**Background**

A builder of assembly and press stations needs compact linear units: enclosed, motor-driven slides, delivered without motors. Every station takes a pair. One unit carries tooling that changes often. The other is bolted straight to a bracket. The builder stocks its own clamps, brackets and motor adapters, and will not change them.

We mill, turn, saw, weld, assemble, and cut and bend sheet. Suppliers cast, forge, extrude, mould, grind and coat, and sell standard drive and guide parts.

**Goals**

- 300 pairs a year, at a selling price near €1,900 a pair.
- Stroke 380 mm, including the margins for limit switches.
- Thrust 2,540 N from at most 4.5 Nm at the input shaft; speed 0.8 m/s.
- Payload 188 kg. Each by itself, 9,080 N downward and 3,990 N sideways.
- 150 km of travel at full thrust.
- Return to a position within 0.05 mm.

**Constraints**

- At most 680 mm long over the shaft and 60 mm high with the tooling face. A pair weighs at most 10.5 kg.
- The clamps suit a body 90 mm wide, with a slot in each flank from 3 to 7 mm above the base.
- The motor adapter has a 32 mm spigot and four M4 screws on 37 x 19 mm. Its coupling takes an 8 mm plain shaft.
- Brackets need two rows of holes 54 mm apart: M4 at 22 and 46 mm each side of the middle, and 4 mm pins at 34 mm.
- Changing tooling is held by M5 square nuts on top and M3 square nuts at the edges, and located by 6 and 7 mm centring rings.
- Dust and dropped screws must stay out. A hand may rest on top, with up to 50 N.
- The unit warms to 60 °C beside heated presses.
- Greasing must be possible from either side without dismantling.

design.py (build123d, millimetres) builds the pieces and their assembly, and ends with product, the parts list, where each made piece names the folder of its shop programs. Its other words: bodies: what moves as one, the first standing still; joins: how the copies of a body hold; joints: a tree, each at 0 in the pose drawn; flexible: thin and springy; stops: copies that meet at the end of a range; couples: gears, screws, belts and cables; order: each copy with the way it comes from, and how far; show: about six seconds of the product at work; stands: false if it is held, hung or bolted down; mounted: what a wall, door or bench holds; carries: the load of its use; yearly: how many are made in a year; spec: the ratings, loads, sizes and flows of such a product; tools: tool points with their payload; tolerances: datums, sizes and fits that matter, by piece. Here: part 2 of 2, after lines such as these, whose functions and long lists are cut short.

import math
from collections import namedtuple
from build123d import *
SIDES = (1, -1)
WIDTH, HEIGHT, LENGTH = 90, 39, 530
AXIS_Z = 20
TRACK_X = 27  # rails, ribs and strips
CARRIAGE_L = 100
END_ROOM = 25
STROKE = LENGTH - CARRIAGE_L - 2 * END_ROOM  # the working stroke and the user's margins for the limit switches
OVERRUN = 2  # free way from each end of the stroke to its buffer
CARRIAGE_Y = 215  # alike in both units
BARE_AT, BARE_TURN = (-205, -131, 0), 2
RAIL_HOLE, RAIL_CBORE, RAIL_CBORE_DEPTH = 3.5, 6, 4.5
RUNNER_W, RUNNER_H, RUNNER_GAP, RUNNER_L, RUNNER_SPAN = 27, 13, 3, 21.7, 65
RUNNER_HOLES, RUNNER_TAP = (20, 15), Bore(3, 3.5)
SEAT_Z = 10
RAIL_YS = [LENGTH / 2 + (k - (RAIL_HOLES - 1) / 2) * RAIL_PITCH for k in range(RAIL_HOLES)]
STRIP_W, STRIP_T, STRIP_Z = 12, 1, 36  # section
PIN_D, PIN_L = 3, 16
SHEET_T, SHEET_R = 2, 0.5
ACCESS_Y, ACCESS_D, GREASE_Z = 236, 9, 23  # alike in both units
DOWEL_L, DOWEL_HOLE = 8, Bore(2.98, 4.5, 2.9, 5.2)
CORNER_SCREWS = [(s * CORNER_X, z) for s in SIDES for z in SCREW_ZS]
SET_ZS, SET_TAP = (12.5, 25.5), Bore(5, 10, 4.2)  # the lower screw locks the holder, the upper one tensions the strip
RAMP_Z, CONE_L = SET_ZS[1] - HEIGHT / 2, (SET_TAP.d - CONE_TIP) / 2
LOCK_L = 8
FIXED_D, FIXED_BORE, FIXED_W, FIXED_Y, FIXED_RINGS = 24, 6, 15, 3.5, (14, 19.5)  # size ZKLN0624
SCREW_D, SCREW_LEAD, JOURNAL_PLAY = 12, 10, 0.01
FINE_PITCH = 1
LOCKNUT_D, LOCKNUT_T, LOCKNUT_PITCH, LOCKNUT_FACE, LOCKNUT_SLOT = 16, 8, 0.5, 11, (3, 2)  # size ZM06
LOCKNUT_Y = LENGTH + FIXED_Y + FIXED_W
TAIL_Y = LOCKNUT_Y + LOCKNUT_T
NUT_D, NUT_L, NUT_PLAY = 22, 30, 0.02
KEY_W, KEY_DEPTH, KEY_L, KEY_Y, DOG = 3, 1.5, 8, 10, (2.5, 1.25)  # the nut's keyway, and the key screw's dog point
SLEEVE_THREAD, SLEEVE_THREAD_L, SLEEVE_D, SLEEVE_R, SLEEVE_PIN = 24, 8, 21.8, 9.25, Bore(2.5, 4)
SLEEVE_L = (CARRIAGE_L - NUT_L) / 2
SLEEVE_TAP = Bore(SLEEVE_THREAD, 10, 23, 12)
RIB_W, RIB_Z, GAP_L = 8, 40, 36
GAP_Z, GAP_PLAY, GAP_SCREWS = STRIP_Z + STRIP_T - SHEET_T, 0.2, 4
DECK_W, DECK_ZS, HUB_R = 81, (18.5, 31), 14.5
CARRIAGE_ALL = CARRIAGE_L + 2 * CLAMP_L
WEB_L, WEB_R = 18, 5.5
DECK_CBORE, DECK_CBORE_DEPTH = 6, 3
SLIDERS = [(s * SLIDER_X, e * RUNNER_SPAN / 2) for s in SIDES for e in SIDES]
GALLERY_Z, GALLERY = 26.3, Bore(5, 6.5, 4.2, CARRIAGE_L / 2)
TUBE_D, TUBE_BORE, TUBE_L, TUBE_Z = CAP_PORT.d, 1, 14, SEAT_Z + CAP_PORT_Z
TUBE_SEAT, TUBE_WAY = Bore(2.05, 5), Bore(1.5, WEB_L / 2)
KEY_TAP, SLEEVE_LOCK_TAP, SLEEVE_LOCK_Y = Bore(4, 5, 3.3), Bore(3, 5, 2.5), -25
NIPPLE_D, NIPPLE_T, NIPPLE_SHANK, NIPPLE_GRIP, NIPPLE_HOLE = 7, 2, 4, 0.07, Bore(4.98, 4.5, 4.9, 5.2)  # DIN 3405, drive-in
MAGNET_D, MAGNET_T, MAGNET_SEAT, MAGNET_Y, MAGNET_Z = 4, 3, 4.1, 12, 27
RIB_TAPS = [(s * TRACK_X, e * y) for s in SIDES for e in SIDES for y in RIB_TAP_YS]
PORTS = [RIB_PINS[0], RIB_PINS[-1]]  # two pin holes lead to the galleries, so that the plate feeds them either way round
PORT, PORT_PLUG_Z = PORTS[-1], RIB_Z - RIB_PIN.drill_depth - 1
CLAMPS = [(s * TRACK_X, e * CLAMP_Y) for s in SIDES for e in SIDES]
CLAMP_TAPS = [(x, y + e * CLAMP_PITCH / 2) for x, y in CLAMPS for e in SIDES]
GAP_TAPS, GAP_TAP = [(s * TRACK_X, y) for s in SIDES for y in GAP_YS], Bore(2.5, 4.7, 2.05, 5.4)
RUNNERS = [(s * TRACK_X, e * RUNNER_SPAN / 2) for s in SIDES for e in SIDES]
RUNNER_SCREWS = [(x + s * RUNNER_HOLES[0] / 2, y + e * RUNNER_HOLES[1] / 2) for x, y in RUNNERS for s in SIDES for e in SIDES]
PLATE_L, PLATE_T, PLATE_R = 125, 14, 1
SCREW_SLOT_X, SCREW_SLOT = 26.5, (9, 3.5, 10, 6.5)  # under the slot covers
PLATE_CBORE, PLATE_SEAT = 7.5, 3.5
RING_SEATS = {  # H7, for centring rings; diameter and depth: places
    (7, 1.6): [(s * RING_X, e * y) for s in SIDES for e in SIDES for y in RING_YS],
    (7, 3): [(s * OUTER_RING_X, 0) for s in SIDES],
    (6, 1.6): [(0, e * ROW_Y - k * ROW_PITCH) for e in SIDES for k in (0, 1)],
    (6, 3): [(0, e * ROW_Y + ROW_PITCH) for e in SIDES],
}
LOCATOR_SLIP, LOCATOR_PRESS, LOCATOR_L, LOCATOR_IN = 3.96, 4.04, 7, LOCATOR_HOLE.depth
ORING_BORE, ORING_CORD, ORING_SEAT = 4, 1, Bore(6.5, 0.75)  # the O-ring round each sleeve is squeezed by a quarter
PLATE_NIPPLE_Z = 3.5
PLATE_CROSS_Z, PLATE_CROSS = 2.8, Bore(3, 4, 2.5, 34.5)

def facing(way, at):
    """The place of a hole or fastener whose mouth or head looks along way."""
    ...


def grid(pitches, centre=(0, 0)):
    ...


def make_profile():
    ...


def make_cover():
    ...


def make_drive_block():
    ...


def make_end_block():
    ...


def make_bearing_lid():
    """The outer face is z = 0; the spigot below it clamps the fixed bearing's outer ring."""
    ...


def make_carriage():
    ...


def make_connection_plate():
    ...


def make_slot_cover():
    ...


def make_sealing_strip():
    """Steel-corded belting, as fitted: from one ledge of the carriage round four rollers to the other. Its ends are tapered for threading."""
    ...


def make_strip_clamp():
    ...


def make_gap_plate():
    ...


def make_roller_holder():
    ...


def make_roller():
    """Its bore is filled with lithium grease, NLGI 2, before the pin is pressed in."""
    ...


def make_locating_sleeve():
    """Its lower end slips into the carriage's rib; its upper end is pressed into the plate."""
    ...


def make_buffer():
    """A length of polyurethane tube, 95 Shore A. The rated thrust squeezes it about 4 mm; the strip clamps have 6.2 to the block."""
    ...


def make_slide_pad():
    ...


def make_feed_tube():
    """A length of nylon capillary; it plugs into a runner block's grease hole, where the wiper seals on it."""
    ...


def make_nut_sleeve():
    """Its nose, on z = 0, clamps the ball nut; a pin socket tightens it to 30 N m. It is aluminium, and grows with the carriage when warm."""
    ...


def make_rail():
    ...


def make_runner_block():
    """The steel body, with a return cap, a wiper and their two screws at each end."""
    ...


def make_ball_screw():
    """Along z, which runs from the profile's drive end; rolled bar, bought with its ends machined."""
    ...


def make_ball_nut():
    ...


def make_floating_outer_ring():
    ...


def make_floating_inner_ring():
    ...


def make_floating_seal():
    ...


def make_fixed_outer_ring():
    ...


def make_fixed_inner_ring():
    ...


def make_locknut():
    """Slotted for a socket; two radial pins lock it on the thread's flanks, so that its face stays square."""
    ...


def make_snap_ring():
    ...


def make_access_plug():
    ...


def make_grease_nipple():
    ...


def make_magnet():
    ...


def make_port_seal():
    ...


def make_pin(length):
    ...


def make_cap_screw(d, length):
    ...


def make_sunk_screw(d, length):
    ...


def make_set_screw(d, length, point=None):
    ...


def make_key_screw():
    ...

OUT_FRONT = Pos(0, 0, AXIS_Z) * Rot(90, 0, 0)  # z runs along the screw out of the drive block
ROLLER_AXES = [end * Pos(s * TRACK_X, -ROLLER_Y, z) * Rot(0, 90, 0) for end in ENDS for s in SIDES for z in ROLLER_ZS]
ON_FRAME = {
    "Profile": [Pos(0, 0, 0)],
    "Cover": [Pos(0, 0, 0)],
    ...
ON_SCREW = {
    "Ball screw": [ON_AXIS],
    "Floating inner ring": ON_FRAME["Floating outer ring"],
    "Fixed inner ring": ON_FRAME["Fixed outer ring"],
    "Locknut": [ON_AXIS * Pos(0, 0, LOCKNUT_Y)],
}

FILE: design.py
ON_CARRIAGE = {
    "Carriage": [Pos(0, 0, 0)],
    "Runner block": [Pos(x, y, SEAT_Z) for x, y in RUNNERS],
    "Runner screw": [Pos(x, y, DECK_ZS[1] - DECK_CBORE_DEPTH) for x, y in RUNNER_SCREWS],
    "Ball nut": [Pos(0, 0, AXIS_Z)],
    "Nut sleeve": [OUT_FRONT * Pos(0, 0, NUT_L / 2)],
    "Key screw": [Pos(0, KEY_Y, AXIS_Z + HUB_R)],
    "Sleeve screw": [Pos(0, SLEEVE_LOCK_Y, AXIS_Z + SLEEVE_D / 2 + SLEEVE_LOCK_TAP.d)],
    "Strip clamp": [Pos(x, y, STRIP_Z + STRIP_T + SHEET_T) for x, y in CLAMPS],
    "Clamp screw": [Pos(x, y, STRIP_Z + STRIP_T + SHEET_T) for x, y in CLAMP_TAPS],
    "Gap plate": [Pos(s * TRACK_X, 0, GAP_Z + SHEET_T) for s in SIDES],
    "Gap screw": [Pos(x, y, GAP_Z + SHEET_T) for x, y in GAP_TAPS],
    "Grease nipple": [facing((s, 0, 0), (s * (DECK_W / 2 - NIPPLE_T), 0, GREASE_Z)) for s in SIDES],
    "Magnet": [facing((s, 0, 0), (s * (DECK_W / 2 - MAGNET_T), MAGNET_Y, MAGNET_Z)) for s in SIDES],
    "Gallery plug": [facing((0, s, 0), (s * TRACK_X, s * CARRIAGE_L / 2, GALLERY_Z)) for s in SIDES],
    "Feed tube": [facing((0, e, 0), (s * TRACK_X, e * (WEB_L / 2 - TUBE_SEAT.depth), TUBE_Z)) for s in SIDES for e in SIDES],
    "Slide pad": [Pos(x, y, DECK_ZS[1] - DECK_CBORE_DEPTH) for x, y in SLIDERS],
}
UNITS = {"right": Location((0, 0, 0)), "left": Location(BARE_AT, (0, 0, BARE_TURN))}
CARRIAGE_AT = Pos(0, CARRIAGE_Y, 0)
PLATE_AT = UNITS["right"] * CARRIAGE_AT * Pos(0, 0, RIB_Z)
IN_UNIT = {**ON_FRAME, **ON_SCREW, **{name: [CARRIAGE_AT * at for at in spots] for name, spots in ON_CARRIAGE.items()}}


def places(name):
    return [unit * at for unit in UNITS.values() for at in IN_UNIT[name]]


if __name__ == "__main__":
    profile, cover, drive_block, end_block, lid = make_profile(), make_cover(), make_drive_block(), make_end_block(), make_bearing_lid()
    carriage, nut_sleeve, feed_tube, slide_pad = make_carriage(), make_nut_sleeve(), make_feed_tube(), make_slide_pad()
    strip, clamp, gap_plate, holder, roller = make_sealing_strip(), make_strip_clamp(), make_gap_plate(), make_roller_holder(), make_roller()
    slot_cover, locator = make_slot_cover(), make_locating_sleeve()
    rail, runner, ball_screw, ball_nut = make_rail(), make_runner_block(), make_ball_screw(), make_ball_nut()
    float_outer, float_inner, seal = make_floating_outer_ring(), make_floating_inner_ring(), make_floating_seal()
    fixed_outer, fixed_inner, snap_ring = make_fixed_outer_ring(), make_fixed_inner_ring(), make_snap_ring()
    buffer, plug, nipple, magnet = make_buffer(), make_access_plug(), make_grease_nipple(), make_magnet()
    locknut, key_screw, port_seal = make_locknut(), make_key_screw(), make_port_seal()
    dowel, roller_pin = make_pin(DOWEL_L), make_pin(PIN_L)
    cap_3x8, cap_3x35, cap_4x10 = make_cap_screw(3, 8), make_cap_screw(3, 35), make_cap_screw(4, 10)
    sunk_25x6, sunk_25x8, sunk_3x10 = make_sunk_screw(2.5, 6), make_sunk_screw(2.5, 8), make_sunk_screw(3, 10)
    set_3x3, set_5x5, set_5x8 = make_set_screw(3, 3), make_set_screw(5, 5), make_set_screw(5, LOCK_L)
    cone_5x10 = make_set_screw(5, 10, CONE_L)
    assembly = Compound(children=[
        *[at * profile for at in places("Profile")],  # Profile
        *[at * cover for at in places("Cover")],  # Cover
        *[at * drive_block for at in places("Drive block")],  # Drive block
        *[at * end_block for at in places("End block")],  # End block
        *[at * cap_3x35 for at in places("Block screw")],  # Block screw
        *[at * dowel for at in places("Dowel")],  # Dowel
        *[at * dowel for at in places("Cover dowel")],  # Cover dowel
        *[at * rail for at in places("Rail")],  # Rail
        *[at * cap_3x8 for at in places("Rail screw")],  # Rail screw
        *[at * strip for at in places("Sealing strip")],  # Sealing strip
        *[at * holder for at in places("Roller holder")],  # Roller holder
        *[at * roller_pin for at in places("Roller pin")],  # Roller pin
        *[at * roller for at in places("Roller")],  # Roller
        *[at * set_5x8 for at in places("Holder screw")],  # Holder screw
        *[at * cone_5x10 for at in places("Tension screw")],  # Tension screw
        *[at * buffer for at in places("Buffer")],  # Buffer
        *[at * float_outer for at in places("Floating outer ring")],  # Floating outer ring
        *[at * float_inner for at in places("Floating inner ring")],  # Floating inner ring
        *[at * seal for at in places("Floating seal")],  # Floating seal
        *[at * snap_ring for at in places("Snap ring")],  # Snap ring
        *[at * fixed_outer for at in places("Fixed outer ring")],  # Fixed outer ring
        *[at * fixed_inner for at in places("Fixed inner ring")],  # Fixed inner ring
        *[at * lid for at in places("Bearing lid")],  # Bearing lid
        *[at * sunk_3x10 for at in places("Lid screw")],  # Lid screw
        *[at * plug for at in places("Access plug")],  # Access plug
        *[at * ball_screw for at in places("Ball screw")],  # Ball screw
        *[at * locknut for at in places("Locknut")],  # Locknut
        *[at * carriage for at in places("Carriage")],  # Carriage
        *[at * runner for at in places("Runner block")],  # Runner block
        *[at * cap_3x8 for at in places("Runner screw")],  # Runner screw
        *[at * ball_nut for at in places("Ball nut")],  # Ball nut
        *[at * nut_sleeve for at in places("Nut sleeve")],  # Nut sleeve
        *[at * key_screw for at in places("Key screw")],  # Key screw
        *[at * set_3x3 for at in places("Sleeve screw")],  # Sleeve screw
        *[at * clamp for at in places("Strip clamp")],  # Strip clamp
        *[at * sunk_25x8 for at in places("Clamp screw")],  # Clamp screw
        *[at * gap_plate for at in places("Gap plate")],  # Gap plate
        *[at * sunk_25x6 for at in places("Gap screw")],  # Gap screw
        *[at * nipple for at in places("Grease nipple")],  # Grease nipple
        *[at * magnet for at in places("Magnet")],  # Magnet
        *[at * set_5x5 for at in places("Gallery plug")],  # Gallery plug
        *[at * feed_tube for at in places("Feed tube")],  # Feed tube
        *[at * slide_pad for at in places("Slide pad")],  # Slide pad
        PLATE_AT * make_connection_plate(),  # Connection plate-1
        *[PLATE_AT * Pos(x, y, LOCATOR_IN - LOCATOR_L) * locator for x, y in PORTS],  # Locating sleeve
        *[PLATE_AT * Pos(x, y, ORING_SEAT.depth / 2) * port_seal for x, y in PORTS],  # Port seal
        *[PLATE_AT * Pos(x, y, PLATE_SEAT) * cap_4x10 for x, y in RIB_TAPS],  # Plate screw
        *[PLATE_AT * Rot(0, 0, turn) * Pos(SCREW_SLOT_X, 0, PLATE_T) * slot_cover for turn in (0, 180)],  # Slot cover
        PLATE_AT * facing((0, -1, 0), (0, -PLATE_L / 2, PLATE_NIPPLE_Z)) * nipple,  # Grease nipple-5
        PLATE_AT * facing((-1, 0, 0), (-WIDTH / 2, PORT[1], PLATE_CROSS_Z)) * set_3x3,  # Port plug-1
        UNITS["left"] * CARRIAGE_AT * Pos(*PORTS[0], PORT_PLUG_Z) * set_3x3,  # Port plug-2
        UNITS["left"] * CARRIAGE_AT * Pos(*PORTS[1], PORT_PLUG_Z) * set_3x3,  # Port plug-3
    ])


STROKE_ENDS = [END_ROOM + CARRIAGE_L / 2 - CARRIAGE_Y + y for y in (0, STROKE)]
TRAVEL = [STROKE_ENDS[0] - OVERRUN, STROKE_ENDS[1] + OVERRUN]
MM_A_DEGREE = -SCREW_LEAD / 360  # right-handed
TURNS, STROKE_TURNS = (sorted(y / MM_A_DEGREE for y in ends) for ends in (TRAVEL, STROKE_ENDS))
THRUST, TORQUE, TOP_LOAD, SIDE_LOAD = 2540, 4500, 9080, 3990
WORKING_LOAD = 1850
PLATE_SCREWS = [f"Plate screw-{k + 1}" for k in range(len(RIB_TAPS))]
LOCATORS, PORT_SEALS = ["Locating sleeve-1", "Locating sleeve-2"], ["Port seal-1", "Port seal-2"]
FITTINGS = {"right": ["Connection plate-1", *LOCATORS, *PORT_SEALS, "Slot cover-1", "Slot cover-2", "Grease nipple-5", "Port plug-1", *PLATE_SCREWS],
            "left": ["Port plug-2", "Port plug-3"]}
UP, DOWN, FRONT, BACK = (0, 0, 1), (0, 0, -1), (0, -1, 0), (0, 1, 0)
FLANKS = [(math.copysign(1, at.position.X), 0, 0) for at in ON_FRAME["Roller holder"]]


class Unit:
    """The bodies, joints and order of assembly of one of the two units."""

    def __init__(self, side):
        self.side, self.place, self.index = side, UNITS[side], list(UNITS).index(side)
        self.carriage, self.travel, self.screw = f"{side} carriage", f"{side} travel", f"{side} screw"
        self.rollers = {f"{side} roller {k + 1}": copy for k, copy in enumerate(self.all("Roller"))}

    def all(self, name, share=0, shares=1):
        """This unit's copies of a piece, or one of several equal shares of them."""
        count = len(IN_UNIT[name])
        return [f"{name}-{self.index * count + k + 1}" for k in range(share * count // shares, (share + 1) * count // shares)]

    def one(self, name, k=0):
        return self.all(name)[k]

    def point(self, *at):
        return list((self.place * Pos(*at)).position)

    def way(self, way):
        return list((self.place * Pos(*way)).position - self.place.position)

    def put(self, copies, way, travel):
        return {"put": [copies] if isinstance(copies, str) else copies, "from": self.way(way), "travel": travel}

    def bodies(self):
        return {self.carriage: [copy for name in ON_CARRIAGE for copy in self.all(name)] + FITTINGS[self.side],
                self.screw: [copy for name in ON_SCREW for copy in self.all(name)],
                **{body: [copy] for body, copy in self.rollers.items()}}

    def joins(self):
        one, every = self.one, self.all
        return [*[[copy, one("Profile"), "press"] for copy in every("Dowel")], *[[copy, one("Profile"), "snap"] for copy in every("Access plug")],
                *[[pin, one("Roller holder", k // 2), "press"] for k, pin in enumerate(every("Roller pin"))],
                *[[copy, one("Cover"), "press"] for copy in every("Cover dowel")],
                [one("Buffer", 0), one("Drive block"), "press"], [one("Buffer", 1), one("End block"), "press"],
                [one("Floating outer ring"), one("Drive block"), "press"], [one("Snap ring"), one("Drive block"), "snap"],
                *[[copy, one("Carriage"), "press"] for copy in every("Grease nipple") + every("Slide pad")],
                *[[copy, one("Carriage"), "glue"] for copy in every("Magnet") + every("Feed tube")]]

    def joints(self):
        return [{"name": self.travel, "type": "slide", "on": "frame", "moves": self.carriage, "at": self.point(0, CARRIAGE_Y, AXIS_Z), "axis": self.way(BACK), "range": TRAVEL},
                {"name": self.screw, "type": "hinge", "on": "frame", "moves": self.screw, "at": self.point(0, 0, AXIS_Z), "axis": self.way(BACK), "range": TURNS},
                *[{"name": body, "type": "hinge", "on": "frame", "moves": body, "at": self.point(*axis.position), "axis": self.way((1, 0, 0))}
                  for body, axis in zip(self.rollers, ROLLER_AXES)]]

    def stops(self):
        return [{"joint": self.travel, "at": TRAVEL[0], "between": [self.one("Nut sleeve"), self.one("Buffer", 0)]},
                {"joint": self.travel, "at": TRAVEL[1], "between": [self.one("Carriage"), self.one("Buffer", 1)]}]

    def couples(self):
        """The screw drives the carriage; each strip, drawn along by its clamps, turns its four rollers."""
        couples = [{"follows": self.travel, "drive": self.screw, "ratio": MM_A_DEGREE, "between": [self.one("Ball nut"), self.one("Ball screw")], "unit": True}]
        for k, (s, strip) in enumerate(zip(SIDES, self.all("Sealing strip"))):
            lower, (first, roller), *others = [pair for pair, axis in zip(self.rollers.items(), ROLLER_AXES) if s * axis.position.X > 0]
            couples.append({"follows": first, "drive": self.travel, "between": [roller, self.one("Carriage")], "belt": strip})
            couples += [{"follows": body, "drive": first, "between": [copy, roller], "belt": strip} for body, copy in (lower, *others)]
        return couples

    def carriage_steps(self):
        """The key screw goes in first, half a turn short; the ball screw is pushed and turned until its nut's keyway finds the dog.
        Once the sleeve is tight, the key screw is tightened on the keyway's floor."""
        one, every, put = self.one, self.all, self.put
        return [{"put": every("Carriage")},
                *[put([one("Gallery plug", k), *every("Feed tube")[k::2]], (0, e, 0), 65) for k, e in enumerate(SIDES)],
                *[put([one("Grease nipple", k), one("Magnet", k)], (s, 0, 0), 10) for k, s in enumerate(SIDES)],
                put(every("Slide pad"), UP, 15), put(every("Gap plate"), UP, 10), put(every("Gap screw"), UP, 15), put(one("Key screw"), UP, 15),
                put([one("Ball screw"), one("Ball nut")], FRONT, LENGTH), put(one("Nut sleeve"), FRONT, LENGTH), put(one("Sleeve screw"), UP, 15),
                *[put(every("Runner block")[k::2], (0, e, 0), 55) for k, e in enumerate(SIDES)], put(every("Runner screw"), UP, 25)]

    def guide_steps(self):
        """The reference rail is screwed down in its groove, against the inner shoulder. The other lies loose until the carriage is on, and is screwed down beside it as it runs along."""
        every, put = self.all, self.put
        free = every("Rail screw", 1, 2)
        covered = [copy for copy, y in zip(free, RAIL_YS) if abs(y - CARRIAGE_Y) < (CARRIAGE_ALL + RAIL_CBORE) / 2]
        run_on = {copy: self.way((0, CARRIAGE_ALL, 0)) for name in [*ON_CARRIAGE, "Ball screw"] if name not in ("Strip clamp", "Clamp screw") for copy in every(name)}
        return [put(every("Rail"), FRONT, LENGTH), put(every("Rail screw", 0, 2), UP, 40),
                {"group": self.carriage, "steps": self.carriage_steps()}, put(f"@{self.carriage}", FRONT, TAIL_Y + 10),
                put([copy for copy in free if copy not in covered], UP, 40), {**put(covered, UP, 40), "aside": run_on}]

    def block_steps(self, end, block, outward, inward):
        """A block gets its buffer and both roller holders on the bench; each holder is captive on its tension screw's cone."""
        one, every, put = self.one, self.all, self.put
        name, deflectors, steps = f"{self.side} {block.lower()}", [], [{"put": every(block)}, put(one("Buffer", end), inward, 10)]
        for k in (2 * end, 2 * end + 1):
            deflector = f"{self.side} deflector {k + 1}"
            deflectors.append({"group": deflector, "steps": [{"put": [one("Roller holder", k)]}, put(every("Roller", k, 4), FRONT, 15),
                                                             put(every("Roller pin", k, 4), FLANKS[k], 20)]})
            steps += [put(f"@{deflector}", inward, 40), put(one("Tension screw", k), FLANKS[k], 15)]
        return [*deflectors, {"group": name, "steps": steps}, put(f"@{name}", outward, 90),
                put(every("Block screw", end, 2)[:len(CORNER_SCREWS)], outward, 40)]

    def dowel_steps(self, name):
        return [self.put(self.all(name, end, 2), way, 10) for end, way in enumerate((FRONT, BACK))]

    def order(self):
        one, every, put = self.one, self.all, self.put
        cover, cover_screws = f"{self.side} cover", [every("Block screw", end, 2)[len(CORNER_SCREWS):] for end in (0, 1)]
        return [put(one("Profile"), UP, 50), *self.dowel_steps("Dowel"), *self.guide_steps(),
                *self.block_steps(1, "End block", BACK, FRONT),
                {"group": cover, "steps": [{"put": every("Cover")}, *self.dowel_steps("Cover dowel")]},
                put(f"@{cover}", FRONT, LENGTH + 20), put(cover_screws[1], BACK, 40),
                *self.block_steps(0, "Drive block", FRONT, BACK), put(cover_screws[0], FRONT, 40),
                put([one("Fixed outer ring"), one("Fixed inner ring")], BACK, 30),
                put([one("Floating outer ring"), one("Floating inner ring"), *every("Floating seal")], FRONT, 45), put(one("Snap ring"), FRONT, 40),
                *[put(every(name), BACK, 20) for name in ("Locknut", "Bearing lid", "Lid screw")],
                # Each strip is drawn in through its slot behind a steel tape, clamped, tensioned by the cone screws, and locked
                *[{"put": [strip], "in_place": "threaded"} for strip in every("Sealing strip")],
                put(every("Strip clamp"), UP, 10), put(every("Clamp screw"), UP, 15),
                *[put(one("Holder screw", k), flank, 15) for k, flank in enumerate(FLANKS)],
                *[put(one("Access plug", k), (s, 0, 0), 10) for k, s in enumerate(SIDES)]]


def made(name, material, finish, **more):
    return {name: {"folder": name.lower().replace(" ", "_"), "material": material, "finish": finish, **more}}


def thread(male, d, pitch, start, end):
    return {"male": male, "d": d, "pitch": pitch, "from": start, "to": end}


RIGHT, LEFT = PAIR = [Unit(side) for side in UNITS]
NATURAL, BLACK = "aluminium", "black anodised"
BALL_SCREW = "rolled ball screw 12 x 10, 2 mm balls, class 7, ends machined, with cylindrical nut 22 x 30, backlash reduced to 0.01"
FLOATING = "deep groove ball bearing 16100-2RS, 10 x 28 x 8"
FIXED = "preloaded 60 degree axial angular contact ball bearing ZKLN0624-2RS, 6 x 24 x 15, 6.9 kN dynamic, 8.5 kN static"

product = {
    "name": "Compact ball screw linear unit 90, with and without connection plate",
    "yearly": 300,
    "pieces": {
        **made("Profile", "aluminium 6063-T6", NATURAL),
        **made("Cover", "aluminium 6063-T6", NATURAL),
        **made("Drive block", "aluminium 6061-T6", BLACK),
        **made("End block", "aluminium 6061-T6", BLACK),
        **made("Carriage", "aluminium 6063-T6", NATURAL,
               threads=[thread(False, SLEEVE_THREAD, FINE_PITCH, [0, -CARRIAGE_L / 2, AXIS_Z], [0, SLEEVE_TAP.depth - CARRIAGE_L / 2, AXIS_Z])]),
        **made("Connection plate", "aluminium 6063-T6", BLACK),
        **made("Slot cover", "TPE", "black plastic"),
        **made("Strip clamp", "stainless steel 304", "stainless steel"),
        **made("Gap plate", "aluminium 5052-H32", NATURAL),
        **made("Roller holder", "aluminium 6061-T6", NATURAL),
        **made("Roller", "acetal (POM)", "white plastic"),
        **made("Bearing lid", "free-cutting steel 11SMnPb30", "blackened steel"),
        **made("Nut sleeve", "aluminium 6061-T6", NATURAL,
               threads=[thread(True, SLEEVE_THREAD, FINE_PITCH, [0, 0, SLEEVE_L - SLEEVE_THREAD_L], [0, 0, SLEEVE_L])]),
        **made("Feed tube", "PA6", "white plastic"),
        **made("Slide pad", "acetal (POM)", "white plastic"),
        **made("Locating sleeve", "stainless steel 303", "stainless steel"),
        **made("Buffer", "TPU", "black plastic"),
        "Sealing strip": {"bought": "antistatic polyurethane flat belt 12 x 1 with 0.15 steel cords, cut to 1064 and punched", "material": "TPU",
                          "finish": "#d4d4d4 plastic", "grams": 16},
        "Rail": {"bought": "miniature ball guide rail, size 12, 520 long", "material": "hardened steel", "finish": "steel", "grams": 338},
        "Runner block": {"bought": "miniature ball runner block, size 12 (MGN12C)", "material": "hardened steel", "finish": "steel", "grams": 34,
                         "threads": [thread(False, RUNNER_TAP.d, 0.5, [x, y, RUNNER_H], [x, y, RUNNER_H - RUNNER_TAP.depth]) for x, y in grid(RUNNER_HOLES)]},
        "Ball screw": {"bought": BALL_SCREW, "material": "hardened steel", "finish": "chrome", "grams": 490,
                       "threads": [thread(True, FIXED_BORE, LOCKNUT_PITCH, [0, 0, LOCKNUT_Y - 2 * LOCKNUT_PITCH], [0, 0, TAIL_Y])]},
        "Ball nut": {"bought": BALL_SCREW, "material": "hardened steel", "finish": "steel", "grams": 60},
        "Floating outer ring": {"bought": FLOATING, "material": "bearing steel 100Cr6", "finish": "chrome", "grams": 11},
        "Floating inner ring": {"bought": FLOATING, "material": "bearing steel 100Cr6", "finish": "chrome", "grams": 12},
        "Floating seal": {"bought": FLOATING, "material": "rubber NBR", "finish": "black rubber", "grams": 0.4},
        "Fixed outer ring": {"bought": FIXED, "material": "bearing steel 100Cr6", "finish": "steel", "grams": 22},
        "Fixed inner ring": {"bought": FIXED, "material": "bearing steel 100Cr6", "finish": "steel", "grams": 8},
        "Locknut": {"bought": "precision locknut ZM06, M6 x 0.5, with two radial locking pins", "material": "steel", "finish": "blackened steel", "grams": 9,
                    "threads": [thread(False, FIXED_BORE, LOCKNUT_PITCH, [0, 0, 0], [0, 0, LOCKNUT_T])]},
        "Snap ring": {"bought": "flat wire snap ring SB 28, 1.75 x 1.2", "material": "spring steel", "finish": "chrome", "grams": 1.3, "flexible": True},
        "Access plug": {"bought": "snap-in plug for a 9 hole", "material": "LDPE", "finish": "#c8c8c8 plastic", "grams": 0.2},
        "Grease nipple": {"bought": "funnel grease nipple DIN 3405, drive-in shank 5", "material": "steel", "finish": "zinc steel", "grams": 1},
        "Magnet": {"bought": "MAGNET 4x3"},
        "Port seal": {"bought": "ORING 4x1", "material": "rubber NBR"},
        "Dowel": {"bought": "ISO2338 3x8"},
        "Cover dowel": {"bought": "ISO2338 3x8"},
        "Roller pin": {"bought": "ISO2338 3x16"},
        "Block screw": {"bought": "ISO4762 M3x35", "finish": "blackened steel"},
        "Rail screw": {"bought": "ISO4762 M3x8", "finish": "blackened steel"},
        "Runner screw": {"bought": "ISO4762 M3x8", "finish": "blackened steel"},
        "Plate screw": {"bought": "ISO4762 M4x10", "finish": "blackened steel"},
        "Lid screw": {"bought": "ISO10642 M3x10", "finish": "blackened steel"},
        "Clamp screw": {"bought": "ISO10642 M2.5x8", "finish": "stainless steel"},
        "Gap screw": {"bought": "ISO10642 M2.5x6", "finish": "stainless steel"},
        "Holder screw": {"bought": "ISO4026 M5x8", "finish": "blackened steel"},
        "Tension screw": {"bought": "cone point set screw M5 x 10, DIN 914", "material": "hardened steel", "finish": "blackened steel", "grams": 1,
                          "threads": [thread(True, SET_TAP.d, 0.8, [0, 0, 0], [0, 0, CONE_L - SET_TAP.depth])]},
        "Key screw": {"bought": "dog point set screw M4 x 5, DIN 915", "material": "hardened steel", "finish": "blackened steel", "grams": 0.3,
                      "threads": [thread(True, KEY_TAP.d, 0.7, [0, 0, 0], [0, 0, DOG[1] - KEY_TAP.depth])]},
        "Sleeve screw": {"bought": "ISO4026 M3x3"},
        "Gallery plug": {"bought": "ISO4026 M5x5"},
        "Port plug": {"bought": "ISO4026 M3x3"},
    },
    "bodies": {"frame": [], **RIGHT.bodies(), **LEFT.bodies()},
    # All screws and screw plugs also get medium threadlocker, which seals the grease ways too
    "joins": [*RIGHT.joins(), *LEFT.joins(),
              *[[copy, "Connection plate-1", "press"] for copy in (*LOCATORS, "Grease nipple-5")],
              *[[copy, "Connection plate-1", "snap"] for copy in ("Slot cover-1", "Slot cover-2")]],
    "joints": RIGHT.joints() + LEFT.joints(),
    "stops": RIGHT.stops() + LEFT.stops(),
    "couples": RIGHT.couples() + LEFT.couples(),
    # A bare axis: motor, brake, encoder, switches and their cables are the customer's, so it has no drives and no cables.
    "tools": [{"on": "Connection plate-1", "at": RIGHT.point(0, CARRIAGE_Y, RIB_Z + PLATE_T), "payload_kg": int(WORKING_LOAD / 9.81)},
              {"on": "Carriage-2", "at": LEFT.point(0, CARRIAGE_Y, RIB_Z), "payload_kg": int(WORKING_LOAD / 9.81)}],
    "order": [*RIGHT.order(),
              {"group": "plate", "steps": [{"put": ["Connection plate-1"]}, RIGHT.put(LOCATORS, DOWN, 10), RIGHT.put(PORT_SEALS, DOWN, 10),
                                           RIGHT.put("Grease nipple-5", FRONT, 10), RIGHT.put("Port plug-1", (-1, 0, 0), 10)]},
              RIGHT.put("@plate", UP, 20), RIGHT.put(PLATE_SCREWS, UP, 25), RIGHT.put(["Slot cover-1", "Slot cover-2"], UP, 10),
              *LEFT.order(), LEFT.put(FITTINGS["left"], UP, 15)],
    "show": [{"move": {RIGHT.screw: STROKE_TURNS[0], LEFT.screw: STROKE_TURNS[1]}, "seconds": 1.8},
             {"move": {RIGHT.screw: STROKE_TURNS[1], LEFT.screw: STROKE_TURNS[0]}, "seconds": 2.6},
             {"move": {RIGHT.screw: 0, LEFT.screw: 0}, "seconds": 1.8}],
    "carries": [{"on": ["Connection plate-1"], "newtons": WORKING_LOAD}, {"on": ["Carriage-2"], "newtons": WORKING_LOAD}],
    "tolerances": {"Connection plate": {"features": [{"at": [x, y, PLATE_T - depth / 2], "d": d, "size": "H7"}
                                                     for (d, depth), points in RING_SEATS.items() for x, y in points]}},
    "stands": False,
    "mounted": ["Profile-1", "Profile-2"],
    "spec": {
        "grams": len(PAIR) * (2200 + 6 * STROKE) + 370,
        # The "motor" is the customer's, and "rated" is the most that the shaft may take from it
        "work": [{"drive": unit.screw, "by": "motor", "out": unit.travel, "travel": STROKE, "newtons": THRUST, "rated": TORQUE} for unit in PAIR],
        "loads": [{"joint": unit.travel, "newtons": THRUST} for unit in PAIR]
                 + [{"on": copy, "newtons": newtons, "way": unit.way(way)} for unit, copy in zip(PAIR, ("Connection plate-1", "Carriage-2"))
                    for newtons, way in ((TOP_LOAD, DOWN), (SIDE_LOAD, (1, 0, 0)))],
    },
}
